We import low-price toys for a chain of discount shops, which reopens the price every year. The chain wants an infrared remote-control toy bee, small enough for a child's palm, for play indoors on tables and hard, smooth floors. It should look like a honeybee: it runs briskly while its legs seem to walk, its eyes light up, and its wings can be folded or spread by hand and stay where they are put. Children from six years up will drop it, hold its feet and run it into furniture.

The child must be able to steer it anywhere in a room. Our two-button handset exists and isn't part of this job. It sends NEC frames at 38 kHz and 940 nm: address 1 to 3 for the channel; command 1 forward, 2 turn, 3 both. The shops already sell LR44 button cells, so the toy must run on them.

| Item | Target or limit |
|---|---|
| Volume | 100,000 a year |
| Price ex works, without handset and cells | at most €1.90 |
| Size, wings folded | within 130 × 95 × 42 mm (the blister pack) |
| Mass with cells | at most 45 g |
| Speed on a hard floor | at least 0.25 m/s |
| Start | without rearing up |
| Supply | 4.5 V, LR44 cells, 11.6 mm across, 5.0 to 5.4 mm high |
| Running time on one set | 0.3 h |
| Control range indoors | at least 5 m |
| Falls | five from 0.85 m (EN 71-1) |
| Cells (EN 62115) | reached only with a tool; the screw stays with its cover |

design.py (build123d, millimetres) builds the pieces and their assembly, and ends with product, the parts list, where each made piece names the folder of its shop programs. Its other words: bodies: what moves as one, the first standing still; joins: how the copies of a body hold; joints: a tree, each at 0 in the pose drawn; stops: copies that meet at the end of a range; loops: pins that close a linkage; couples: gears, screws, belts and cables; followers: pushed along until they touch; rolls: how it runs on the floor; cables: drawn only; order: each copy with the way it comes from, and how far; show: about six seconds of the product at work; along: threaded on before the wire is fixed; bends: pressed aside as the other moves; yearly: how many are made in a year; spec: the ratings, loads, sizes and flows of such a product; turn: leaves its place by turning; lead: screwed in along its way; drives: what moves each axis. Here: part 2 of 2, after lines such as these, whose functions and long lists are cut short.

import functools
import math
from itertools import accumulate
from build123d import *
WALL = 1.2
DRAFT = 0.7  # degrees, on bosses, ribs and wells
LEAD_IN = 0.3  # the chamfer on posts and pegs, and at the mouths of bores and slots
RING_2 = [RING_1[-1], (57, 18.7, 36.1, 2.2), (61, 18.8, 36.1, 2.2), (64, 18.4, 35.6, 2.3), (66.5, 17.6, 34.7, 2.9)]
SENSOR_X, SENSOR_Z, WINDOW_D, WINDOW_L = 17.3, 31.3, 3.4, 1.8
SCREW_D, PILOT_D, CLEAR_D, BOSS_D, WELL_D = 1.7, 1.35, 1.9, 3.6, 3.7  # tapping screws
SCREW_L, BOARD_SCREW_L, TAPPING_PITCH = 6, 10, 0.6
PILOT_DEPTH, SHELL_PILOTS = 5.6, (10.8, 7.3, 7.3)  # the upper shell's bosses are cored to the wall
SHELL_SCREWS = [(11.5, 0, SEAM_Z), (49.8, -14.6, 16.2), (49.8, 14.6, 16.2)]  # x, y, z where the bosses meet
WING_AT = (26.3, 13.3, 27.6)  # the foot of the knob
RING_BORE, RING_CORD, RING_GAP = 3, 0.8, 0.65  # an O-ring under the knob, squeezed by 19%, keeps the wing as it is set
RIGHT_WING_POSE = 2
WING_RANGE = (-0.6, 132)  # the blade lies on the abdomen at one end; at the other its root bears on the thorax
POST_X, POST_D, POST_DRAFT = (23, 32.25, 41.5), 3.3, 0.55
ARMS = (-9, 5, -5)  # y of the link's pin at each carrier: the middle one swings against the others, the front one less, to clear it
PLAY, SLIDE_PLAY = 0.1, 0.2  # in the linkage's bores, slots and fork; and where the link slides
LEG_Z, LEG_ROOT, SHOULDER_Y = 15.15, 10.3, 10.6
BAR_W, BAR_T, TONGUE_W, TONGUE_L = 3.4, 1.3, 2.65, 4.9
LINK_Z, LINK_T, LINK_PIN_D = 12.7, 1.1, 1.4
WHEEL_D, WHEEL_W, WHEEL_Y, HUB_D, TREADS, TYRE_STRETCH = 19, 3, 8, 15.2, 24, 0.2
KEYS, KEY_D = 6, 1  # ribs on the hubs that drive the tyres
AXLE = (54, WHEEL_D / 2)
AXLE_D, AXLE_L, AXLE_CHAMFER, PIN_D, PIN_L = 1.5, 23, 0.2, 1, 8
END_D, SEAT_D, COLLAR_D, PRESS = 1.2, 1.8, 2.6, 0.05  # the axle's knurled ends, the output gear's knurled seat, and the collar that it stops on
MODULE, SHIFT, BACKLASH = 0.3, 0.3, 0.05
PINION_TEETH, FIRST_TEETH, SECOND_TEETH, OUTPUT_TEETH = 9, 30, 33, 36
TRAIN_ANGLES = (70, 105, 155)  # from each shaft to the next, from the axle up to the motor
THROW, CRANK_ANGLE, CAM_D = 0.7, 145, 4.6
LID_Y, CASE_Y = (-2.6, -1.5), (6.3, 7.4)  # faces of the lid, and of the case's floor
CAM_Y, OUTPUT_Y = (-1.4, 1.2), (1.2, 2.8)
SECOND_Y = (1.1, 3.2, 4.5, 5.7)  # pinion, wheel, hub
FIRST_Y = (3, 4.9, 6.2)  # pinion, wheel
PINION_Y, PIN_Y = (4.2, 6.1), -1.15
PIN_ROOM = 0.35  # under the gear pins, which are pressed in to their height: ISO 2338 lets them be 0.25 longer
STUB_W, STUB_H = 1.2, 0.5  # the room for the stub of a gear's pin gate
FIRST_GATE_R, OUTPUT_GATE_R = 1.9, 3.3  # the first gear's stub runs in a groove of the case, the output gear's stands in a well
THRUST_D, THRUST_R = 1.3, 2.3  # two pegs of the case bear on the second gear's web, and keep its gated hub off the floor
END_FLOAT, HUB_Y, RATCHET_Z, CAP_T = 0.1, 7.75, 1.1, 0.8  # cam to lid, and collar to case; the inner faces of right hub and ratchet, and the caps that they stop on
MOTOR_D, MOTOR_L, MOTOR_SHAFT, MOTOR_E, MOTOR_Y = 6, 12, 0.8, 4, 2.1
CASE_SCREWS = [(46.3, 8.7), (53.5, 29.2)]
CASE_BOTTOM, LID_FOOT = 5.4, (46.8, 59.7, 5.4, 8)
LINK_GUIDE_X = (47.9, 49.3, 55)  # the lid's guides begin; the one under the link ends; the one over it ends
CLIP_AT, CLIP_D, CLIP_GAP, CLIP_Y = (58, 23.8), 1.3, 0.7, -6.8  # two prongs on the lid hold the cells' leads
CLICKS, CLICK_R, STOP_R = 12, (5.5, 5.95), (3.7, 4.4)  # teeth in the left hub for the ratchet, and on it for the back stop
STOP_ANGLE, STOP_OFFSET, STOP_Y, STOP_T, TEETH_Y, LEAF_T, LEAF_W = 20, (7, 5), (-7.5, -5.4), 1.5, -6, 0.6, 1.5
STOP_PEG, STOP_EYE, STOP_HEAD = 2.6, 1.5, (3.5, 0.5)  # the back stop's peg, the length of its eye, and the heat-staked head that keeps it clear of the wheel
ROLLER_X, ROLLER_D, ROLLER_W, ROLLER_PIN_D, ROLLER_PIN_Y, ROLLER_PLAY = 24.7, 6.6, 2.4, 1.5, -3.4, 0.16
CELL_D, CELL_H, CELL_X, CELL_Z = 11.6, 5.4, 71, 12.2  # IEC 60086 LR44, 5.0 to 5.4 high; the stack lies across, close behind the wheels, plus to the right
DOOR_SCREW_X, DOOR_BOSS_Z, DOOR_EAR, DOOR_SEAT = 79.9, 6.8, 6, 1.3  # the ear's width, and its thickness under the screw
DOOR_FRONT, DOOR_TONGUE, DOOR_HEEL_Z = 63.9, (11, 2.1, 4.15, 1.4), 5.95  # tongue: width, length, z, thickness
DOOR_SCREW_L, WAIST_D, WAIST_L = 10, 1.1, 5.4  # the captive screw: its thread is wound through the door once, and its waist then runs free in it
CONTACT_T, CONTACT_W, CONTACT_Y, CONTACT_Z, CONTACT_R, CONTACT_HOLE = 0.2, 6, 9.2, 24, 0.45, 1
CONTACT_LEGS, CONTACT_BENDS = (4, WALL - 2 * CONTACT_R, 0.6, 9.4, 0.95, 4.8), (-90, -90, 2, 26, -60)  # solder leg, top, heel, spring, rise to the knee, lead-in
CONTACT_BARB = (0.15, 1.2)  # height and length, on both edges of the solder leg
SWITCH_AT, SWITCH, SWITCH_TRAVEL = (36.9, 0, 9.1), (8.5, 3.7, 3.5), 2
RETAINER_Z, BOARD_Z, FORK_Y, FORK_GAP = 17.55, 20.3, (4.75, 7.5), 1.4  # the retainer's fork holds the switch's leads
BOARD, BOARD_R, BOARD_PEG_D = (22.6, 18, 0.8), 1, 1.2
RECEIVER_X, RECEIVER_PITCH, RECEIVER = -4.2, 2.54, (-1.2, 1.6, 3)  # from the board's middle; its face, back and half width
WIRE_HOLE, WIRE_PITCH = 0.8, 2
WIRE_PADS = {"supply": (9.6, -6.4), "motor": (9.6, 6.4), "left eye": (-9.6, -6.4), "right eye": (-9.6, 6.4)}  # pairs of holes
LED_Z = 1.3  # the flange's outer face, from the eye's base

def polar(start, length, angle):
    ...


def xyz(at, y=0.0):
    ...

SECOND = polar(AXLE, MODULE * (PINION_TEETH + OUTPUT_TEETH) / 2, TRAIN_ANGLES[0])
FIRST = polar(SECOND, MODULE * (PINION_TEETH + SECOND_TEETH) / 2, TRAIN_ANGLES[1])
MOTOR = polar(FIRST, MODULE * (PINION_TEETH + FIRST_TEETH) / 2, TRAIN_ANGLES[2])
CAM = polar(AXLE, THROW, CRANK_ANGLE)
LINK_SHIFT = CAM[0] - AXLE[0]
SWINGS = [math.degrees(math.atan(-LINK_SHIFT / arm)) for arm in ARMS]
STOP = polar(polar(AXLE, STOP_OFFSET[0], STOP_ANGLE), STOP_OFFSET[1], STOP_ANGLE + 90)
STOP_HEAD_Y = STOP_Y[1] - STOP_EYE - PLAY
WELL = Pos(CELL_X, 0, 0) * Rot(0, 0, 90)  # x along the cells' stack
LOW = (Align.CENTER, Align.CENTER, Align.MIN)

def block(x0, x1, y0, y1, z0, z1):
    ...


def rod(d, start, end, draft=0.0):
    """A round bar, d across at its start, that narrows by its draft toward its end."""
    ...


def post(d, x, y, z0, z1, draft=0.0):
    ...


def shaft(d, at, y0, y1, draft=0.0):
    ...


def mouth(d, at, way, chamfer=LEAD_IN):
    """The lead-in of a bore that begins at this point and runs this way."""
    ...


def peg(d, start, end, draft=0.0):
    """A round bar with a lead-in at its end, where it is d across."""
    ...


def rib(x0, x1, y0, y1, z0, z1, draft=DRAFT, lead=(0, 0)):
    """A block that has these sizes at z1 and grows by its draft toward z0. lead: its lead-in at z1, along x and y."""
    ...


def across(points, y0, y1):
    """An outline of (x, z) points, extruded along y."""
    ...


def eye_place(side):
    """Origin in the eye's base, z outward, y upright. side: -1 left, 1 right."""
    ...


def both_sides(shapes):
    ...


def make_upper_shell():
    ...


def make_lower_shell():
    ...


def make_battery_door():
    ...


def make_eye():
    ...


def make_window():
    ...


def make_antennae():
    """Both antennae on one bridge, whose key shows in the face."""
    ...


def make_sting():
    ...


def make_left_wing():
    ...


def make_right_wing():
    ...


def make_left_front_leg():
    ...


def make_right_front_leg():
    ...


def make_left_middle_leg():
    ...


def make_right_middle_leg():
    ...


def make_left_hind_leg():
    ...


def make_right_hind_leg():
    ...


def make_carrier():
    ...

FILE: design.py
def make_link():
    gap, prong = (CAM_D + PLAY) / 2, 1.1
    with BuildPart() as link:
        with BuildSketch(Plane.XY.offset(LINK_Z)):
            with Locations((POST_X[1], 0)):
                SlotCenterToCenter(POST_X[2] - POST_X[0] + 2 * THROW + 0.4, POST_D + 2.5)
            with Locations(((POST_X[2] + AXLE[0] + gap + prong) / 2, 0)):
                Rectangle(AXLE[0] + gap + prong - POST_X[2], 1.9)
            for x, arm in zip(POST_X, ARMS):
                with Locations((x, arm / 2)):
                    SlotCenterToCenter(abs(arm), 2.6, rotation=90)
            with Locations(*[(x, 0) for x in POST_X]):
                SlotCenterToCenter(2 * THROW + 0.4, POST_D + 0.1 + SLIDE_PLAY, mode=Mode.SUBTRACT)
        extrude(amount=LINK_T)
        chamfer([edge for slot in link.faces().sort_by(Axis.Z)[0].inner_wires() for edge in slot.edges()], LEAD_IN)
        add([peg(LINK_PIN_D, (x, arm, LINK_Z + LINK_T), (x, arm, LEG_Z + BAR_T / 2 + LEAD_IN)) for x, arm in zip(POST_X, ARMS)])
        for way in (-1, 1):  # the fork over the eccentric
            add(across([(AXLE[0] + way * dx, z) for dx, z in ((gap, LINK_Z + 0.5), (gap + prong, LINK_Z + 0.5), (gap + prong - 0.2, AXLE[1] - 1.7), (gap + 0.25, AXLE[1] - 1.7), (gap, AXLE[1] - 1.1))], -0.95, 0.95))
    return link.part


def make_retainer():
    reach, high = POST_X[2] - POST_X[1], BOARD_Z - RETAINER_Z
    with BuildPart() as retainer:
        with BuildSketch():
            SlotCenterToCenter(2 * reach, 4.3)
        extrude(amount=1.1)
        add([post(3.9, x, 0, high, 0.5, -1) for x in (-reach, 0, reach)])
        add(peg(BOARD_PEG_D, (reach, 0, high), (reach, 0, high + 1.2)))
        x, foot = SWITCH_AT[0] - POST_X[1], SWITCH_AT[2] + 0.1 - RETAINER_Z
        arm, fork = FORK_Y
        add([block(0, reach, -0.6, 0.6, 0, high - 0.35), block(x - 1, x + 1, -arm, arm, 0, 1.1), block(x - 0.55, x + 0.55, -arm, arm, 0, high - 0.35)])
        add(block(x - FORK_GAP / 2 - 1, x + FORK_GAP / 2 + 1, -fork, 1 - arm, 0, 1.1) - block(x - FORK_GAP / 2, x + FORK_GAP / 2, -fork, -arm, 0, 1.1))
        add(both_sides([rib(x - 0.8, x + 0.8, 3.35, 4.6, 0, foot, 0.55)]))  # two legs hold the switch down
        add([post(1.9, x, 0, 0, 1.7) for x in (-reach, reach)] + [post(CLEAR_D, 0, 0, 0, high)], mode=Mode.SUBTRACT)
        add([mouth(1.9, (x, 0, 0), (0, 0, 1), 0.2) for x in (-reach, reach)], mode=Mode.SUBTRACT)
    return retainer.part


# ---------------------------------------------------------------- gearbox
def tip_radius(teeth):
    return MODULE * (teeth / 2 + (SHIFT + 0.8 if teeth == PINION_TEETH else 1 - SHIFT))


def gear(teeth, z0, z1):
    """Involute teeth of 20 degrees, the first along x; pinions are shifted out and wheels in."""
    shift, pitch, angle = SHIFT if teeth == PINION_TEETH else -SHIFT, MODULE * teeth / 2, math.radians(20)
    base, root, tip = pitch * math.cos(angle), pitch + MODULE * (shift - 1.25), tip_radius(teeth)
    involute = lambda a: math.tan(a) - a
    half = lambda r: math.degrees((MODULE * (math.pi / 2 + 2 * shift * math.tan(angle)) - BACKLASH / 2) / (2 * pitch) + involute(angle) - involute(math.acos(min(base / r, 1))))
    radii, edges = (max(base, root), (max(base, root) + tip) / 2, tip), []
    for i in range(teeth):
        at = lambda r, way, k=0: (*polar((0, 0), r, (i + k) * 360 / teeth + way * half(r)), z0)
        edges += [Edge.make_three_point_arc(*(at(r, way) for r in radii)) for way in (-1, 1)]
        edges += [Edge.make_line(at(tip, -1), at(tip, 1)), Edge.make_line(at(root, 1), at(root, -1, 1))]
        if base > root:
            edges += [Edge.make_line(at(root, way), at(base, way)) for way in (-1, 1)]
    return Solid.extrude(Face(Wire(edges)), (0, 0, z1 - z0))


def make_pinion():
    with BuildPart() as pinion:
        add(gear(PINION_TEETH, *PINION_Y))
        Hole(MOTOR_SHAFT / 2 - 0.01, 20)
        add(mouth(MOTOR_SHAFT, (0, 0, PINION_Y[0]), (0, 0, 1), 0.15), mode=Mode.SUBTRACT)
    return pinion.part


def make_first_gear():
    with BuildPart() as wheel:
        add([gear(PINION_TEETH, *FIRST_Y[:2]), gear(FIRST_TEETH, *FIRST_Y[1:])])
        Hole(PIN_D / 2 + 0.05, 20)
        add(mouth(PIN_D, (0, 0, FIRST_Y[0]), (0, 0, 1), 0.2), mode=Mode.SUBTRACT)
    return wheel.part


def make_second_gear():
    with BuildPart() as wheel:
        add([gear(PINION_TEETH, *SECOND_Y[:2]), gear(SECOND_TEETH, *SECOND_Y[1:3]), post(2.7, 0, 0, *SECOND_Y[2:])])
        Hole(PIN_D / 2 + 0.05, 20)
        add(mouth(PIN_D, (0, 0, SECOND_Y[0]), (0, 0, 1), 0.2), mode=Mode.SUBTRACT)
    return wheel.part


def make_output_gear():
    with BuildPart() as wheel:
        add([gear(OUTPUT_TEETH, *OUTPUT_Y), post(CAM_D, THROW, 0, *CAM_Y)])
        Hole((SEAT_D - PRESS) / 2, 20)
        add(mouth(SEAT_D, (0, 0, OUTPUT_Y[1]), (0, 0, -1), 0.15), mode=Mode.SUBTRACT)
        add(post(STUB_W, OUTPUT_GATE_R, 0, OUTPUT_Y[1] - STUB_H, OUTPUT_Y[1], -25), mode=Mode.SUBTRACT)
    return wheel.part


def belt(circles):
    """The outline of a band round (x, y, radius) circles, which are listed anticlockwise."""
    normals = [math.degrees(math.atan2(b[1] - a[1], b[0] - a[0]) - math.acos((a[2] - b[2]) / math.dist(a[:2], b[:2]))) for a, b in zip(circles, circles[1:] + circles[:1])]
    edges = []
    for i, (c, n) in enumerate(zip(circles, normals)):
        before, after = normals[i - 1], circles[(i + 1) % len(circles)]
        edges += [Edge.make_three_point_arc(*(polar(c, c[2], a) for a in (before, before + (n - before) % 360 / 2, n))), Edge.make_line(polar(c, c[2], n), polar(after, after[2], n))]
    return Face(Wire(edges))


def case_outline(grow, y, bosses=True):
    """The gears' room, grown by a wall, as a face at y."""
    face = belt([(*at, r + grow) for at, r in ((AXLE, tip_radius(OUTPUT_TEETH) + 0.35), (SECOND, tip_radius(SECOND_TEETH) + 0.35), (FIRST, tip_radius(FIRST_TEETH) + 0.4), (MOTOR, MOTOR_D / 2 + 1.1))])
    if bosses:
        face = face.fuse(*(Face(Wire.make_circle(BOSS_D / 2 + grow - 1, Plane((*at, 0)))) for at in CASE_SCREWS)).faces()[0]
    return Plane.XZ.offset(-y).location * face


def make_gear_case():
    lid, (floor, back) = LID_Y[1], CASE_Y
    with BuildPart() as case:
        add(Solid.make_loft([case_outline(grow, y, False).outer_wire() for grow, y in ((1, lid), (0.91, back))], ruled=True))
        add([shaft(BOSS_D, at, lid, back, 0.55) for at in CASE_SCREWS])
        add(Solid.make_loft([case_outline(grow, y, False).outer_wire() for grow, y in ((0, lid), (-0.08, floor))], ruled=True), mode=Mode.SUBTRACT)
        add(block(40, 70, -5, 10, 0, CASE_BOTTOM), mode=Mode.SUBTRACT)  # the belly's sill closes it below
        add(block(44, 50, -5, 1.2, LINK_Z - 0.2, LINK_Z + LINK_T + 0.2), mode=Mode.SUBTRACT)  # the link's way out
        add([shaft(d, at, back - 0.1, back + 0.25) for d, at in ((2 * (FIRST_GATE_R + STUB_W), FIRST), (2.6, SECOND))])
        add(shaft(2 * FIRST_GATE_R + STUB_W, FIRST, floor, floor + STUB_H) - shaft(2 * FIRST_GATE_R - STUB_W, FIRST, floor, back), mode=Mode.SUBTRACT)
        add([peg(THRUST_D, xyz(at, floor), xyz(at, SECOND_Y[2] + END_FLOAT), DRAFT) for at in (polar(SECOND, THRUST_R, TRAIN_ANGLES[1] + turn) for turn in (-90, 90))])
        add([shaft(PIN_D + 0.04, at, 0, PIN_Y + PIN_L + 0.03) for at in (FIRST, SECOND)], mode=Mode.SUBTRACT)  # blind, so that the pins are shut in
        add(shaft(AXLE_D + 0.1, AXLE, 0, 10), mode=Mode.SUBTRACT)
        add([mouth(d, (x, floor, z), (0, 1, 0), 0.25) for d, (x, z) in ((PIN_D, FIRST), (PIN_D, SECOND), (AXLE_D, AXLE))], mode=Mode.SUBTRACT)
        add([shaft(PILOT_D, at, lid, lid + PILOT_DEPTH) for at in CASE_SCREWS], mode=Mode.SUBTRACT)
    return case.part

def make_gear_lid():
    outer, inner = LID_Y
    x0, x1, z0, z1 = LID_FOOT
    with BuildPart() as lid:
        add([Solid.extrude(case_outline(1, outer), (0, inner - outer, 0)), block(x0, x1, outer, inner, z0, z1)])
        add(block(40, 70, -5, 10, 0, CASE_BOTTOM), mode=Mode.SUBTRACT)
        add([shaft(2.8, SECOND, SECOND_Y[0] - 0.1, inner, -DRAFT), shaft(2.8, FIRST, FIRST_Y[0] - 0.1, inner, -DRAFT)])
        add([shaft(MOTOR_D + 2, MOTOR, inner, FIRST_Y[0] - 0.05, DRAFT), shaft(MOTOR_D + 2.1, MOTOR, outer, outer - 2, DRAFT)])
        add([shaft(BOSS_D, AXLE, TEETH_Y + SLIDE_PLAY, outer, -DRAFT), shaft(BOSS_D, STOP, STOP_Y[1] + 0.05, outer, -DRAFT)])
        add([shaft(STOP_PEG, STOP, STOP_Y[1] + 0.05, STOP_HEAD_Y), peg(STOP_HEAD[0], xyz(STOP, STOP_HEAD_Y), xyz(STOP, STOP_HEAD_Y - STOP_HEAD[1]))])
        add([peg(CLIP_D, (CLIP_AT[0], outer, z), (CLIP_AT[0], CLIP_Y, z), DRAFT) for z in (CLIP_AT[1] + way * (CLIP_D + CLIP_GAP) / 2 for way in (-1, 1))])
        start, under, over = LINK_GUIDE_X  # they carry the link until it lies on its posts
        add([block(start, under, inner, 0.8, LINK_Z - 1.15, LINK_Z - 0.15), block(start, over, inner, 0.8, LINK_Z + LINK_T + 0.15, LINK_Z + LINK_T + 1.15)])
        pegs = [polar(at, tip_radius(teeth) - 0.35, angle) for at, teeth, angle in ((AXLE, OUTPUT_TEETH, -25), (AXLE, OUTPUT_TEETH, 205), (FIRST, FIRST_TEETH, 45))]
        add([peg(1.3, (x, inner, z), (x, inner + 1.4, z)) for x, z in pegs])  # they locate the case by its wall
        add(shaft(MOTOR_D + 0.04, MOTOR, MOTOR_Y - 2.9, -10, -DRAFT), mode=Mode.SUBTRACT)  # the lead-in of the motor's seat
        add([shaft(MOTOR_D - 0.08, MOTOR, -10, MOTOR_Y), shaft(4, MOTOR, 0, 5), shaft(AXLE_D + 0.1, AXLE, -10, 0)], mode=Mode.SUBTRACT)
        add([shaft(PIN_D - 0.01, at, PIN_Y - PIN_ROOM, 5) for at in (FIRST, SECOND)] + [shaft(CLEAR_D, at, -5, 0) for at in CASE_SCREWS], mode=Mode.SUBTRACT)
        add([mouth(d, (x, y, z), (0, -1, 0), 0.25) for d, (x, z), y in ((PIN_D, FIRST, FIRST_Y[0] - 0.1), (PIN_D, SECOND, SECOND_Y[0] - 0.1), (AXLE_D, AXLE, inner))], mode=Mode.SUBTRACT)
    return lid.part


def pointed(d, length, point, align):
    with BuildPart() as pin:
        Cylinder(d / 2, length, align=align)
        chamfer(pin.edges().filter_by(GeomType.CIRCLE), point)
    return pin.part


def axle_profile():
    """Radius and y. Each step is smaller than the bores that pass over it, and the collar's far face takes the thrust."""
    end, tip, journal, seat, collar = AXLE_L / 2, END_D / 2, AXLE_D / 2, SEAT_D / 2, COLLAR_D / 2
    left, thrust = -WHEEL_Y - RATCHET_Z, CASE_Y[0] - END_FLOAT
    return [(0, -end), (tip - AXLE_CHAMFER, -end), (tip, AXLE_CHAMFER - end), (tip, left), (journal, left + LEAD_IN), (journal, CAM_Y[0]), (seat, CAM_Y[0] + LEAD_IN), (seat, OUTPUT_Y[1]), (collar, OUTPUT_Y[1]),
            (collar, thrust), (journal, thrust), (journal, HUB_Y - LEAD_IN), (tip, HUB_Y), (tip, end - AXLE_CHAMFER), (tip - AXLE_CHAMFER, end), (0, end)]


def make_axle():
    with BuildPart() as axle:
        with BuildSketch(Plane.XZ):
            Polygon(*axle_profile(), align=None)
        revolve(axis=Axis.Z)
    return axle.part


def make_roller_pin():
    return pointed(ROLLER_PIN_D, PIN_L, AXLE_CHAMFER, LOW)


# ---------------------------------------------------------------- wheels
def saw_wheel(first, second, z0, z1):
    """Ratchet teeth: from each step the radius runs from first to second, anticlockwise."""
    step, edges = 360 / CLICKS, []
    for i in range(CLICKS):
        at = lambda r, k: (*polar((0, 0), r, (i + k) * step), z0)
        edges += [Edge.make_three_point_arc(at(first, 0), at((first + second) / 2, 0.5), at(second, 1)), Edge.make_line(at(second, 1), at(first, 1))]
    return Solid.extrude(Face(Wire(edges)), (0, 0, z1 - z0))


def keys():
    return [post(KEY_D, *polar((0, 0), HUB_D / 2, 360 * i / KEYS), 0, WHEEL_W) for i in range(KEYS)]


def rim():
    return [post(HUB_D, 0, 0, 0, WHEEL_W), post(HUB_D + 1.2, 0, 0, 0, 0.8), *keys()]


def socket(z):
    """A blind bore that is pressed on the axle until its floor meets the axle's end."""
    return [post(END_D - PRESS, 0, 0, z, AXLE_L / 2 - WHEEL_Y), mouth(END_D, (0, 0, z), (0, 0, 1), 0.2)]


def make_right_hub():
    with BuildPart() as hub:
        add(rim())
        add(post(HUB_D - 2.4, 0, 0, 1, WHEEL_W), mode=Mode.SUBTRACT)
        add(post(BOSS_D, 0, 0, HUB_Y - WHEEL_Y, AXLE_L / 2 - WHEEL_Y + CAP_T))
        add(socket(HUB_Y - WHEEL_Y), mode=Mode.SUBTRACT)
    return hub.part


def make_left_hub():
    with BuildPart() as hub:
        add(rim())
        add(saw_wheel(*CLICK_R, 1, WHEEL_W), mode=Mode.SUBTRACT)
        add(Rot(0, 0, STOP_ANGLE + 90) * saw_wheel(*STOP_R[::-1], -WHEEL_Y - TEETH_Y, 0))
        Hole(AXLE_D / 2 + 0.05, 20)
        add(mouth(AXLE_D, (0, 0, -WHEEL_Y - TEETH_Y), (0, 0, 1)), mode=Mode.SUBTRACT)
    return hub.part


def make_tyre():
    with BuildPart() as tyre:
        Cylinder(WHEEL_D / 2, WHEEL_W, align=LOW)
        fillet(tyre.edges().filter_by(GeomType.CIRCLE), 0.5)
        with PolarLocations(WHEEL_D / 2 + 0.45, TREADS, 180 / TREADS):
            Cylinder(0.8, WHEEL_W, align=LOW, mode=Mode.SUBTRACT)
        Hole((HUB_D - TYRE_STRETCH) / 2, 20)
        add([post(HUB_D + 1.3, 0, 0, 0, 0.8), *keys()], mode=Mode.SUBTRACT)
    return tyre.part


def make_ratchet():
    """Two sprung pawls that drive the left wheel forward only."""
    arm = [(4.6, -112), (4.95, -55), (CLICK_R[1] - 0.04, -0.6)]  # radius and angle of the outer edge
    with BuildPart() as ratchet:
        with BuildSketch(Plane.XY.offset(RATCHET_Z)):
            for turn in (0, 180):
                outer, inner = ([polar((0, 0), r - t, a + turn) for r, a in arm] for t in (0, LEAF_T))
                with BuildLine():
                    ThreePointArc(*outer)
                    ThreePointArc(*inner)
                    Line(outer[0], inner[0])
                    Line(outer[2], inner[2])
                make_face()
            Rectangle(2 * arm[0][0] - 0.3, 1.2, rotation=arm[0][1] + 6)
        extrude(amount=LEAF_W)
        add(post(BOSS_D, 0, 0, RATCHET_Z, AXLE_L / 2 - WHEEL_Y + CAP_T))
        add(socket(RATCHET_Z), mode=Mode.SUBTRACT)
    return ratchet.part


def make_back_stop():
    """A stiff pawl on a dry pivot. It falls into the left hub's teeth and keeps that wheel from rolling back, so that the bee swings round it."""
    reach, drop = STOP_OFFSET[0] - 0.1, STOP_OFFSET[1] - STOP_R[0] - 0.12
    with BuildPart() as stop:
        with BuildSketch():
            Circle(STOP_PEG / 2 + 1)
            Polygon((0, -0.2), (0, STOP_T - 0.2), (-reach, STOP_T - drop), (-reach, -drop), align=None)
            Circle((STOP_PEG + SLIDE_PLAY) / 2, mode=Mode.SUBTRACT)
        extrude(amount=STOP_Y[1] - STOP_Y[0])
        add(post(STOP_PEG + 2.2, 0, 0, STOP_EYE, STOP_Y[1] - STOP_Y[0]), mode=Mode.SUBTRACT)
    return stop.part


def make_roller():
    with BuildPart() as roller:
        Cylinder(ROLLER_D / 2, ROLLER_W)
        fillet(roller.edges().filter_by(GeomType.CIRCLE), 1)
        Hole((ROLLER_PIN_D + ROLLER_PLAY) / 2, 20)
    return roller.part


# ---------------------------------------------------------------- electrics
def make_contact():
    """It straddles a tower at an end of the well, whose inner face is x = 0; the cells lie toward +x. The knee bears on their axis, and the lead-in ends behind the well's wall."""
    solder, (barb, barb_l) = CONTACT_LEGS[0], CONTACT_BARB
    middle, foot = CONTACT_R + CONTACT_T / 2, -CONTACT_R - solder
    at, heading, sides = (-WALL - CONTACT_T / 2, foot), 90, ([], [])
    ends = [[polar(at, s * CONTACT_T / 2, heading + 90) for s in (1, -1)]]
    for length, turn in zip(CONTACT_LEGS, (*CONTACT_BENDS, 0)):
        end, way = polar(at, length, heading), math.copysign(1, turn)
        centre = polar(end, middle, heading + way * 90)
        for edges, s in zip(sides, (1, -1)):
            edges.append(Edge.make_line(*(polar(p, s * CONTACT_T / 2, heading + 90) for p in (at, end))))
            if turn:
                edges.append(Edge.make_three_point_arc(*(polar(centre, middle - way * s * CONTACT_T / 2, heading - way * 90 + turn * k) for k in (0, 0.5, 1))))
        heading += turn
        at = polar(centre, middle, heading - way * 90) if turn else end
    ends.append([polar(at, s * CONTACT_T / 2, heading + 90) for s in (1, -1)])
    with BuildPart() as contact:
        with BuildSketch(Plane.XZ):
            add(Face(Wire([*sides[0], *sides[1], *(Edge.make_line(*pair) for pair in ends)])))
        extrude(amount=CONTACT_W / 2, both=True)
        with BuildSketch(Plane.YZ.offset(-WALL)):  # the barbs bite into the channel's ribs
            half = CONTACT_W / 2
            Polygon((-half, foot), (half, foot), (half + barb, foot + barb_l), (-half - barb, foot + barb_l), align=None)
        extrude(amount=-CONTACT_T)
        add(rod(CONTACT_HOLE, (-WALL - 1, 0, foot + solder / 2), (-WALL + 0.5, 0, foot + solder / 2)), mode=Mode.SUBTRACT)  # for the wire
    return contact.part


def wire_holes(name):
    x, y = WIRE_PADS[name]
    return [(x, y - WIRE_PITCH / 2), (x, y + WIRE_PITCH / 2)]


def make_board():
    with BuildPart() as board:
        with BuildSketch():
            RectangleRounded(*BOARD[:2], BOARD_R)
            Circle(CLEAR_D / 2, mode=Mode.SUBTRACT)
            with Locations((POST_X[2] - POST_X[1], 0)):
                Circle(BOARD_PEG_D / 2 + 0.05, mode=Mode.SUBTRACT)
            with Locations(*[at for name in WIRE_PADS for at in wire_holes(name)], *[(RECEIVER_X, k * RECEIVER_PITCH) for k in (-1, 0, 1)]):
                Circle(WIRE_HOLE / 2, mode=Mode.SUBTRACT)
        extrude(amount=BOARD[2])
    return board.part


# ---------------------------------------------------------------- bought parts
def make_motor_can():
    with BuildPart() as can:
        add(post(MOTOR_D, 0, 0, -MOTOR_L, 0))
        fillet(can.edges().group_by(Axis.Z)[-1], 0.4)
        add(post(2.2, 0, 0, 0, 0.5))
        add([post(MOTOR_D - 1, 0, 0, -MOTOR_L, -MOTOR_L + 0.4), post(MOTOR_SHAFT + 0.06, 0, 0, -MOTOR_L + 2, 1)], mode=Mode.SUBTRACT)
    return can.part


def make_motor_shaft():
    with BuildPart() as spindle:
        add(post(MOTOR_SHAFT, 0, 0, -MOTOR_L + 3, MOTOR_E))
        chamfer(spindle.edges().group_by(Axis.Z)[-1], 0.1)
    return spindle.part


def make_gear_pin():
    return pointed(PIN_D, PIN_L, PIN_D / 10, LOW)


def make_o_ring(bore, cord):
    with BuildPart() as ring:
        Torus((bore + cord) / 2, cord / 2)
    return ring.part


def make_screw(length, waist=0.0):
    with BuildPart() as screw:
        with BuildSketch(Plane.XZ):
            Polygon((0, -length), (0.15, -length), (SCREW_D / 2, -length + 1.36), (SCREW_D / 2, 0), (1.6, 0), (1.6, 0.82), (1.1, 1.41), (0, 1.41), align=None)
            if waist:
                with Locations((WAIST_D / 2, 0)):
                    Rectangle(SCREW_D, waist, align=(Align.MIN, Align.MAX), mode=Mode.SUBTRACT)
        revolve(axis=Axis.Z)
        add([block(-0.85, 0.85, -0.2, 0.2, 0.6, 2), block(-0.2, 0.2, -0.85, 0.85, 0.6, 2)], mode=Mode.SUBTRACT)
    return screw.part


def make_cell():
    with BuildPart() as cell:
        add(post(CELL_D, 0, 0, 0.3, CELL_H))
        fillet(cell.edges().filter_by(GeomType.CIRCLE), 0.4)
        add(post(8.6, 0, 0, 0, 0.3))  # the negative cap
    return cell.part


def make_switch_body():
    length, width, height = SWITCH
    with BuildPart() as body:
        Box(length - 0.4, width - 0.4, height, align=LOW)
        with Locations((0, 0, 0.8)):
            Box(length, width, height - 0.8, align=LOW)
        with Locations((0, 0, height)):
            Box(2 + SWITCH_TRAVEL + 0.2, 1.7, 2, mode=Mode.SUBTRACT)
        with Locations(*[(x, 0, -1.2) for x in (-2.5, 0, 2.5)]):
            Box(0.6, 0.4, 4)
    return body.part


def make_switch_lever():
    with BuildPart() as lever:
        with Locations((-SWITCH_TRAVEL / 2, 0, SWITCH[2] - 0.95)):
            Box(2, 1.5, 2.95, align=LOW)
    return lever.part


def make_led():
    with BuildPart() as led:
        add(post(3, 0, 0, 0, 5.16))
        fillet(led.edges().group_by(Axis.Z)[-1], 1.45)
        add([post(3.8, 0, 0, 0, 1), *(block(x - 0.25, x + 0.25, -0.25, 0.25, -4, 0) for x in (-1.25, 1.25))])
    return led.part


def make_receiver():
    """It stands on its legs on the board, with its lens toward -x."""
    lens, (face, back, half) = SENSOR_Z - BOARD_Z, RECEIVER
    with BuildPart() as receiver:
        add(block(face, back, -half, half, lens - 4.3, lens + 2.4))
        with Locations((face, 0, lens)):
            Sphere(1.9)
        add([block(-0.2, 0.2, k * RECEIVER_PITCH - 0.25, k * RECEIVER_PITCH + 0.25, -1, lens - 4) for k in (-1, 0, 1)])
    return receiver.part


# ---------------------------------------------------------------- places
def on_shaft(at, angle=0.0, y=0.0):
    """z along +y, x turned up by angle."""
    return Pos(at[0], y, at[1]) * Rot(0, -angle, 0) * Rot(-90, 0, 0)


def facing_left(at, angle=0.0, y=0.0):
    """z along -y, x turned up by angle."""
    return Pos(at[0], y, at[1]) * Rot(0, -angle, 0) * Rot(90, 0, 0)


def meshed(angle, teeth, toward):
    """The angle at which a pinion meshes with a wheel that stands at this angle."""
    return toward + 180 + (180 - (angle - toward) * teeth) / PINION_TEETH


SECOND_ANGLE = meshed(CRANK_ANGLE, OUTPUT_TEETH, TRAIN_ANGLES[0])
FIRST_ANGLE = meshed(SECOND_ANGLE, SECOND_TEETH, TRAIN_ANGLES[1])
PINION_ANGLE = meshed(FIRST_ANGLE, FIRST_TEETH, TRAIN_ANGLES[2])

if __name__ == "__main__":
    posts = [Pos(x, 0, 0) * Rot(0, 0, swing) for x, swing in zip(POST_X, SWINGS)]
    left_wheel, right_wheel = facing_left(AXLE, 0, -WHEEL_Y), on_shaft(AXLE, 0, WHEEL_Y)
    switch = Pos(SWITCH_AT) * Rot(0, 0, -90) * Rot(180, 0, 0)  # off: the lever stands over the unused pin
    eye, led, tyre, carrier, contact, cell = make_eye(), make_led(), make_tyre(), make_carrier(), make_contact(), make_cell()
    screw, gear_pin, ring = make_screw(SCREW_L), make_gear_pin(), make_o_ring(RING_BORE, RING_CORD)
    assembly = Compound(children=[
        Pos() * make_lower_shell(),  # Lower shell-1
        Pos() * make_upper_shell(),  # Upper shell-1
        Pos() * make_battery_door(),  # Battery door-1
        *[eye_place(side) * eye for side in (-1, 1)],  # Eye
        *[eye_place(side) * Pos(0, 0, LED_Z - 1) * Rot(0, 0, 90) * led for side in (-1, 1)],  # LED
        Pos(SENSOR_X + WINDOW_L + 0.3, 0, SENSOR_Z) * Rot(0, -90, 0) * make_window(),  # Window-1
        Pos() * make_antennae(),  # Antennae-1
        Pos() * make_sting(),  # Sting-1
        Pos(WING_AT[0], -WING_AT[1], WING_AT[2]) * make_left_wing(),  # Left wing-1
        Pos(WING_AT) * Rot(0, 0, RIGHT_WING_POSE) * make_right_wing(),  # Right wing-1
        *[Pos(WING_AT[0], side * WING_AT[1], WING_AT[2] - RING_GAP / 2) * ring for side in (-1, 1)],  # Friction ring
        posts[0] * make_left_front_leg(),  # Left front leg-1
        posts[0] * make_right_front_leg(),  # Right front leg-1
        posts[1] * make_left_middle_leg(),  # Left middle leg-1
        posts[1] * make_right_middle_leg(),  # Right middle leg-1
        posts[2] * make_left_hind_leg(),  # Left hind leg-1
        posts[2] * make_right_hind_leg(),  # Right hind leg-1
        *[place * carrier for place in posts],  # Carrier
        Pos(LINK_SHIFT, 0, 0) * make_link(),  # Link-1
        Pos(POST_X[1], 0, RETAINER_Z) * make_retainer(),  # Retainer-1
        Pos() * make_gear_case(),  # Gear case-1
        Pos() * make_gear_lid(),  # Gear lid-1
        on_shaft(MOTOR, 0, MOTOR_Y) * make_motor_can(),  # Motor can-1
        on_shaft(MOTOR, 0, MOTOR_Y) * make_motor_shaft(),  # Motor shaft-1
        on_shaft(MOTOR, PINION_ANGLE) * make_pinion(),  # Pinion-1
        on_shaft(FIRST, FIRST_ANGLE) * make_first_gear(),  # First gear-1
        on_shaft(SECOND, SECOND_ANGLE) * make_second_gear(),  # Second gear-1
        on_shaft(AXLE, CRANK_ANGLE) * make_output_gear(),  # Output gear-1
        *[on_shaft(at, 0, PIN_Y) * gear_pin for at in (FIRST, SECOND)],  # Gear pin
        on_shaft(AXLE) * make_axle(),  # Axle-1
        left_wheel * make_left_hub(),  # Left hub-1
        right_wheel * make_right_hub(),  # Right hub-1
        *[place * tyre for place in (left_wheel, right_wheel)],  # Tyre
        left_wheel * make_ratchet(),  # Ratchet-1
        facing_left(STOP, STOP_ANGLE, STOP_Y[1]) * make_back_stop(),  # Back stop-1
        on_shaft((ROLLER_X, ROLLER_D / 2)) * make_roller(),  # Roller-1
        on_shaft((ROLLER_X, ROLLER_D / 2), 0, ROLLER_PIN_Y) * make_roller_pin(),  # Roller pin-1
        Pos(POST_X[1], 0, BOARD_Z) * make_board(),  # Board-1
        Pos(POST_X[1] + RECEIVER_X, 0, BOARD_Z) * make_receiver(),  # Receiver-1
        switch * make_switch_body(),  # Switch body-1
        switch * make_switch_lever(),  # Switch lever-1
        *[WELL * Rot(0, 0, turn) * Pos(-CONTACT_Y, 0, CONTACT_Z) * contact for turn in (0, 180)],  # Contact
        *[WELL * Pos((i - 1.5) * CELL_H, 0, CELL_Z) * Rot(0, 90, 0) * cell for i in range(3)],  # Cell
        *[Pos(x, y, z - WALL) * Rot(180, 0, 0) * screw for x, y, z in SHELL_SCREWS],  # Screw
        *[facing_left(at, 0, LID_Y[0]) * screw for at in CASE_SCREWS],  # Screw
        Pos(DOOR_SCREW_X, 0, DOOR_BOSS_Z - DOOR_SEAT) * Rot(180, 0, 0) * make_screw(DOOR_SCREW_L, WAIST_L),  # Door screw-1
        Pos(POST_X[1], 0, BOARD_Z + BOARD[2]) * make_screw(BOARD_SCREW_L),  # Board screw-1
    ])

OCHRE, BLACK, WHITE = "#e09a2b plastic", "#1b1a1c plastic", "white plastic"
MADE = {"Lower shell": ("ABS", OCHRE), "Upper shell": ("ABS", OCHRE), "Battery door": ("ABS", OCHRE), "Eye": ("PC", "#3a0f14 plastic"), "Window": ("PC", "#a01018 plastic"),
        "Antennae": ("TPE", BLACK), "Sting": ("TPE", BLACK), "Left wing": ("PP", "clear"), "Right wing": ("PP", "clear"),
        **{f"{side} {pair} leg": ("TPE", BLACK) for side in ("Left", "Right") for pair in ("front", "middle", "hind")},
        "Carrier": ("acetal (POM)", BLACK), "Link": ("PA6", BLACK), "Retainer": ("ABS", BLACK), "Gear case": ("acetal (POM)", BLACK), "Gear lid": ("acetal (POM)", BLACK),
        "Pinion": ("acetal (POM)", WHITE), "First gear": ("PA6", WHITE), "Second gear": ("PA6", WHITE), "Output gear": ("acetal (POM)", WHITE),
        "Axle": ("stainless steel 304", "steel"), "Roller pin": ("stainless steel 304", "steel"), "Left hub": ("acetal (POM)", BLACK), "Right hub": ("acetal (POM)", BLACK), "Tyre": ("TPE", BLACK),
        "Ratchet": ("PA6", BLACK), "Back stop": ("PA6", WHITE), "Roller": ("acetal (POM)", BLACK), "Contact": ("phosphor bronze", "nickel"), "Board": ("FR4", "green")}
MOTOR_NAME = "coreless motor 6 x 12, knurled shaft 0.8, 4.5 V, 18000 rpm, 50 mA"
SWITCH_NAME = "slide switch SPDT, 8.5 x 3.7, 2 mm travel, lever 2"
pieces = {name: {"folder": name.lower().replace(" ", "_"), "material": material, "finish": finish} for name, (material, finish) in MADE.items()}
for name in ("Ratchet", "Contact"):
    pieces[name]["flexible"] = True
for name in ("Left wing", "Right wing", "Gear lid"):
    pieces[name]["set"] = True
pieces |= {
    "Motor can": {"bought": MOTOR_NAME, "material": "steel, nickel plated", "finish": "nickel", "grams": 1.33},
    "Motor shaft": {"bought": MOTOR_NAME, "material": "stainless steel", "finish": "steel", "grams": 0.07},
    "Switch body": {"bought": SWITCH_NAME, "material": "zinc steel", "finish": "zinc steel", "grams": 0.24},
    "Switch lever": {"bought": SWITCH_NAME, "material": "pom", "finish": "black plastic", "grams": 0.04},
    "Cell": {"bought": "alkaline button cell LR44, 1.5 V, 120 mAh", "material": "steel, nickel plated", "finish": "nickel", "grams": 1.95},
    "Receiver": {"bought": "infrared receiver 38 kHz, type 1838, 3 pins, 2.5 to 5.5 V", "material": "epoxy", "finish": "black plastic", "grams": 0.3},
    "LED": {"bought": "LED 3", "finish": "red plastic"},
    "Gear pin": {"bought": "ISO2338 1x8"},
    "Friction ring": {"bought": f"ORING {RING_BORE}x{RING_CORD}", "material": "silicone", "finish": "clear"},
    "Door screw": {"bought": f"captive pan-head tapping screw {SCREW_D} x {DOOR_SCREW_L}, waisted shank", "material": "steel", "finish": "zinc steel",
                   "threads": [{"male": True, "d": SCREW_D, "pitch": -TAPPING_PITCH, "from": [0, 0, -WAIST_L], "to": [0, 0, -DOOR_SCREW_L]}]},
    "Screw": {"bought": f"TAPPING {SCREW_D}x{SCREW_L}"},
    "Board screw": {"bought": f"TAPPING {SCREW_D}x{BOARD_SCREW_L}"},
}


def hinge(name, at, axis, on="frame", **more):
    return {"name": name, "type": "hinge", "on": on, "moves": name, "at": list(at), "axis": axis, **more}


def wire(colour, *points):
    """A 30 AWG lead that is soldered at both ends."""
    ways = [Vector(points[min(i + 1, len(points) - 1)]) - Vector(points[max(i - 1, 0)]) for i in range(len(points))]
    return {"d": 0.6, "finish": f"{colour} plastic", "through": [["frame", list(p), list(way.normalized())] for p, way in zip(points, ways)]}


def pad(name, k):
    """A point above the hole where a lead meets the board, and that hole."""
    x, y = wire_holes(name)[k]
    return [(POST_X[1] + x, y, BOARD_Z + BOARD[2] + lift) for lift in (2.2, 0)]


def led_leg(side, k):
    return tuple((eye_place(side) * Pos(0, 2.5 * k - 1.25, LED_Z - 5)).position)


LEFT, UP = [0, -1, 0], [0, 0, 1]  # a wheel that turns about LEFT rolls the bee forward
PAIRS = ("front", "middle", "hind")
SPEEDS = {"second gear": -OUTPUT_TEETH / PINION_TEETH, "first gear": -SECOND_TEETH / PINION_TEETH, "rotor": -FIRST_TEETH / PINION_TEETH}
TAG_Y, TAG_Z = CONTACT_Y + WALL + CONTACT_T, CONTACT_Z - CONTACT_R - CONTACT_LEGS[0] / 2
PIN_Z = SWITCH_AT[2] + 1.6
MOTOR_END = MOTOR_Y - MOTOR_L + 0.4
IN_FORK = (0.5 - FORK_Y[1], RETAINER_Z + 0.55)
# Supply: one rail, 4.5 V from three LR44, 40 mA running; 140 mA with the motor stalled, when the cells sag to 3 V and the receiver still works.
# Right contact (plus) -> switch -> board J1.1 -> polarity guard Q1; left contact (minus) -> J1.2. Motor: bridge U2 (DRV8837, 1.8 A) -> J2.
# Eyes: controller U1 -> 330 ohm each -> D1, D2, 7 mA each. The receiver U3 stands on the board, behind a filter. No brake, encoder or stop button.
# U1 ramps the bridge's PWM up and down over 0.3 s: 1 m/s2, against the 2.6 m/s2 at which the nose lifts.
# The handset is a controller in a case of its own and is left out. It sends NEC frames at 38 kHz: address 1 to 3 for channel A to C, command 1 forward, 2 turn, 3 both.
# The leads are soldered to their parts beforehand, laid in from above, through the lid's prongs and the retainer's fork, and soldered to the board before it is screwed down.
cables = [
    wire("red", (CELL_X, TAG_Y, TAG_Z), (69.3, 12.8, 24.6), (67.5, 11, 27), (66.3, 4.5, 27), (64, -2, 23.8), (61.5, -4.7, CLIP_AT[1]), (CLIP_AT[0], -5.2, CLIP_AT[1]), (53.9, -5.2, 24.1), (51.6, -5.5, 27.6), (49.4, -5.8, 28.5),
         (45, -7, 27), (41.8, -11.3, 23.4), (38, -11.3, 21), (SWITCH_AT[0] + 0.35, *IN_FORK), (38.3, -6.5, 13.4), (39.4, -5.3, 11.7), (39, -3.6, 10.9), (SWITCH_AT[0] + 0.2, -2.5, PIN_Z)),
    wire("red", (SWITCH_AT[0] - 0.2, 0, PIN_Z), (35.6, -2.3, 10.9), (35.4, -4.3, 11.9), (35.9, -5.4, 14.5), (SWITCH_AT[0] - 0.35, *IN_FORK), (36.2, -10, 20.3), (36.4, -10.6, 23), (38.5, -9.1, 25.6), (40.7, -8, 25.4), *pad("supply", 0)),
    wire("black", (CELL_X, -TAG_Y, TAG_Z), (68.7, -12.3, 22), (66, -12, 22.8), (61.6, -7, CLIP_AT[1]), (CLIP_AT[0], -5.9, CLIP_AT[1]), (54.7, -6.4, 24), (52.8, -6.6, 25.8), (49.7, -6.2, 29.6), (44.2, -5.4, 28.4), *pad("supply", 1)),
    wire("red", (MOTOR[0] - 1.2, MOTOR_END, MOTOR[1] + 0.8), (46, -11.5, 25.4), (43.4, -11.4, 26.2), (41.1, -8.6, 27.8), (41.4, -0.6, 28.8), (41.8, 4, 26.7), *pad("motor", 0)),
    wire("blue", (MOTOR[0] - 1.2, MOTOR_END, MOTOR[1] - 0.8), (45.8, -12.2, 24.2), (42.8, -11.9, 25.4), (40.4, -8, 27.4), (40.7, 0.6, 28.9), (41.6, 6, 26.9), *pad("motor", 1)),
    *[wire(colour, led_leg(side, k), (15 - 0.6 * k, side * (4.7 - 1.1 * k), 19 + 3 * k), (17.3, side * (6.4 - 2 * k), 24 + k), (19.4, side * (7 - 2 * k), 25.8), (21.6, side * (7.3 - 2 * k), 25.4), *pad(name, k if side < 0 else 1 - k))
      for side, name in ((-1, "left eye"), (1, "right eye")) for k, colour in enumerate(("black", "yellow"))],
]

product = {
    "name": "Infrared remote-control honeybee",
    "yearly": 100000,
    "pieces": pieces,
    "bodies": {
        "frame": ["Lower shell-1"],
        "axle": ["Axle-1", "Output gear-1", "Right hub-1", "Tyre-2", "Ratchet-1"],
        "left wheel": ["Left hub-1", "Tyre-1"],
        "back stop": ["Back stop-1"],
        "second gear": ["Second gear-1"],
        "first gear": ["First gear-1"],
        "rotor": ["Motor shaft-1", "Pinion-1"],
        "roller": ["Roller-1"],
        "link": ["Link-1"],
        **{f"{pair} legs": [f"Carrier-{i + 1}", f"Left {pair} leg-1", f"Right {pair} leg-1"] for i, pair in enumerate(PAIRS)},
        "left wing": ["Left wing-1", "Friction ring-1"],
        "right wing": ["Right wing-1", "Friction ring-2"],
        "switch": ["Switch lever-1"],
    },
    "joins": [
        *[[name, "Axle-1", "press"] for name in ("Output gear-1", "Right hub-1", "Ratchet-1")],
        ["Tyre-1", "Left hub-1", "press"], ["Tyre-2", "Right hub-1", "press"], ["Pinion-1", "Motor shaft-1", "press"],
        *[[name, "Gear lid-1", "press"] for name in ("Motor can-1", "Gear pin-1", "Gear pin-2")],
        *[[f"{side} {pair} leg-1", f"Carrier-{i + 1}", "overmould"] for i, pair in enumerate(PAIRS) for side in ("Left", "Right")],
        *[[name, "Lower shell-1", "press"] for name in ("Roller pin-1", "Switch body-1", "Contact-1", "Contact-2")],
        ["LED-1", "Eye-1", "glue"], ["LED-2", "Eye-2", "glue"], ["Window-1", "Upper shell-1", "glue"],
        ["Friction ring-1", "Left wing-1", "press"], ["Friction ring-2", "Right wing-1", "press"],
        ["Receiver-1", "Board-1", "solder"],
    ],
    "joints": [
        hinge("axle", xyz(AXLE), LEFT),
        hinge("left wheel", xyz(AXLE, -WHEEL_Y), LEFT, on="axle"),  # the ratchet lets it turn on the axle one way only
        hinge("back stop", xyz(STOP, sum(STOP_Y) / 2), LEFT, range=[-7, 0.5]),
        hinge("second gear", xyz(SECOND, SECOND_Y[1]), LEFT),
        hinge("first gear", xyz(FIRST, FIRST_Y[1]), LEFT),
        hinge("rotor", xyz(MOTOR, MOTOR_Y), LEFT),
        hinge("roller", (ROLLER_X, 0, ROLLER_D / 2), LEFT),
        {"name": "link", "type": "slide", "on": "frame", "moves": "link", "at": [POST_X[1], 0, LINK_Z + LINK_T / 2], "axis": [1, 0, 0], "range": [-THROW - LINK_SHIFT, THROW - LINK_SHIFT]},
        *[hinge(f"{pair} legs", (x, 0, LEG_Z), UP, range=[way * math.degrees(math.atan(THROW / abs(arm))) - swing for way in (-1, 1)]) for pair, x, arm, swing in zip(PAIRS, POST_X, ARMS, SWINGS)],
        hinge("left wing", (WING_AT[0], -WING_AT[1], WING_AT[2]), [0, 0, -1], range=list(WING_RANGE), holds_by=["Friction ring-1", "Upper shell-1"]),
        hinge("right wing", WING_AT, UP, range=[end - RIGHT_WING_POSE for end in WING_RANGE], holds_by=["Friction ring-2", "Upper shell-1"]),
        {"name": "switch", "type": "slide", "on": "frame", "moves": "switch", "at": [SWITCH_AT[0], 0, SWITCH_AT[2] - SWITCH[2]], "axis": LEFT, "range": [0, SWITCH_TRAVEL]},
    ],
    "stops": [{"joint": f"{side.lower()} wing", "at": end - pose, "between": [f"{side} wing-1", "Upper shell-1"]} for side, pose in (("Left", 0), ("Right", RIGHT_WING_POSE)) for end in WING_RANGE],
    "couples": [
        {"follows": "second gear", "drive": "axle", "ratio": SPEEDS["second gear"], "between": ["Second gear-1", "Output gear-1"]},
        {"follows": "first gear", "drive": "second gear", "ratio": SPEEDS["first gear"], "between": ["First gear-1", "Second gear-1"]},
        {"follows": "rotor", "drive": "first gear", "ratio": SPEEDS["rotor"], "between": ["Pinion-1", "First gear-1"]},
    ],
    "loops": [
        {"between": ["link", "axle"], "type": "slot", "at": xyz(CAM), "axis": LEFT, "along": UP},
        *[{"between": [f"{pair} legs", "link"], "type": "slot", "at": [x + LINK_SHIFT, arm, LEG_Z], "axis": UP, "along": [*polar((0, 0), 1, 90 + swing), 0]} for pair, x, arm, swing in zip(PAIRS, POST_X, ARMS, SWINGS)],
    ],
    "followers": [{"joint": "back stop", "between": ["Back stop-1", "Left hub-1"], "toward": 1}],
    "bends": [["Ratchet-1", "Left hub-1"]],
    # The left tyre rolls with the axle going forward; in reverse it stands and the bee swings round it
    "rolls": {"along": [-1, 0, 0], "wheels": [["axle", "Tyre-2"], ["axle", "Tyre-1"], ["roller", "Roller-1"]], "driven_by": "axle"},
    # 0.1 mN m rated and 0.29 stalled at the motor, through 48.9 : 1 at 72%. Running takes 1 mN m at the axle: 15,000 rpm and 0.3 m/s.
    "drives": [{"joint": "axle", "by": ["Motor can-1", "Motor shaft-1"], "rated": 0.0035, "peak": 0.01, "speed": 1840}],
    "cables": cables,
    "order": [
        {"group": "motor", "steps": [{"put": ["Motor can-1", "Motor shaft-1"]}, {"put": ["Pinion-1"], "from": [0, 1, 0], "travel": 6}]},
        {"group": "axle", "steps": [{"put": ["Axle-1"]}, {"put": ["Output gear-1"], "from": LEFT, "travel": 16}]},
        {"group": "left wheel", "steps": [{"put": ["Left hub-1"]}, {"put": ["Tyre-1"], "from": LEFT, "travel": 8}]},
        {"group": "right wheel", "steps": [{"put": ["Right hub-1"]}, {"put": ["Tyre-2"], "from": [0, 1, 0], "travel": 8}]},
        {"group": "drive", "steps": [
            {"put": ["Back stop-1"]},
            {"put": ["Gear lid-1"], "from": [0, 1, 0], "travel": 10},
            {"put": ["Gear pin-1", "Gear pin-2"], "from": [0, 1, 0], "travel": 12},
            {"put": ["@motor"], "from": LEFT, "travel": 20},
            {"put": ["Link-1"], "from": [0, 1, 0], "travel": 20},
            {"put": ["@axle"], "from": [0, 1, 0], "travel": 25},
            {"put": ["Second gear-1"], "from": [0, 1, 0], "travel": 15},
            {"put": ["First gear-1"], "from": [0, 1, 0], "travel": 15},
            {"put": ["Gear case-1"], "from": [0, 1, 0], "travel": 20},
            {"put": ["Screw-4", "Screw-5"], "from": LEFT, "travel": 15},
            {"put": ["@left wheel"], "from": LEFT, "travel": 12},
            {"put": ["Ratchet-1"], "from": LEFT, "travel": 8},
            {"put": ["@right wheel"], "from": [0, 1, 0], "travel": 10}]},
        *[{"group": f"{pair} legs", "steps": [{"put": [f"Carrier-{i + 1}"]}, *({"put": [f"{side} {pair} leg-1"], "from": [*polar((0, 0), way, 90 + SWINGS[i]), 0], "travel": 10} for side, way in (("Left", -1), ("Right", 1)))]} for i, pair in enumerate(PAIRS)],
        *[{"group": f"eye {i + 1}", "steps": [{"put": [f"Eye-{i + 1}"]}, {"put": [f"LED-{i + 1}"], "from": list(-Plane(eye_place(side)).z_dir), "travel": 10}]} for i, side in enumerate((-1, 1))],
        {"group": "board", "steps": [{"put": ["Board-1"]}, {"put": ["Receiver-1"], "from": UP, "travel": 8}]},
        *[{"group": f"wing {i + 1}", "steps": [{"put": [f"{side} wing-1"]}, {"put": [f"Friction ring-{i + 1}"], "from": [0, 0, -1], "travel": 10}]} for i, side in enumerate(("Left", "Right"))],
        {"group": "back", "steps": [{"put": ["Upper shell-1"]}, {"put": ["Window-1"], "from": [-1, 0, 0], "travel": 26}, *({"put": [f"@wing {i}"], "from": UP, "travel": 25} for i in (1, 2))]},
        {"put": ["Lower shell-1"]},
        {"put": ["Roller-1"], "from": [0, 0, -1], "travel": 10},

        {"put": ["Roller pin-1"], "from": [0, 1, 0], "travel": 25},
        {"put": ["Sting-1"], "from": [1, 0, 0], "travel": 10},
        *[{"put": [f"Contact-{i + 1}"], "path": [[0, 0, CONTACT_LEGS[0] + 0.3], [0, -side * 1.8, 0], [0, 0, 14]]} for i, side in enumerate((-1, 1))],
        {"put": ["Switch body-1", "Switch lever-1"], "from": UP, "travel": 20},
        {"put": ["@drive"], "from": UP, "travel": 25},
        *[{"put": [f"@{pair} legs"], "from": UP, "travel": 30} for pair in PAIRS],
        {"put": ["Retainer-1"], "from": UP, "travel": 20},
        {"put": ["@board"], "from": UP, "travel": 20},
        {"put": ["Board screw-1"], "from": UP, "travel": 30},
        {"put": ["Antennae-1"], "from": UP, "travel": 25},
        *[{"put": [f"@eye {i}"], "from": UP, "travel": 30} for i in (1, 2)],
        {"put": ["@back"], "from": UP, "travel": 30},
        {"put": ["Screw-1", "Screw-2", "Screw-3"], "from": [0, 0, -1], "travel": 25},
        *[{"put": [f"Cell-{i}"], "from": [0, 0, -1], "travel": 20} for i in (1, 3, 2)],
        {"put": ["Battery door-1"], "turn": {"at": [DOOR_FRONT, 0, RING_2[3][3] + 0.3], "axis": [0, 1, 0], "angle": 25}, "path": [[2.5, 0, -1.2], [0, 0, -10]]},
        {"put": ["Door screw-1"], "from": [0, 0, -1], "travel": 14, "lead": TAPPING_PITCH, "at": [DOOR_SCREW_X, 0, DOOR_BOSS_Z]},
    ],
    "show": [
        {"move": {"switch": SWITCH_TRAVEL}, "seconds": 0.4},
        {"light": True, "seconds": 0.3},
        {"move": {"left wing": 30, "right wing": 30 - RIGHT_WING_POSE}, "seconds": 1},
        {"move": {"axle": 720}, "seconds": 2.5, "steady": True},
        {"move": {"axle": 540, "left wheel": 180}, "seconds": 1, "steady": True},
        {"move": {"left wing": 0, "right wing": 0}, "seconds": 0.8},
    ],
    "spec": {"size": [110, None, 37], "grams": 35, "volts": 4.5, "run_hours": 0.3},
}
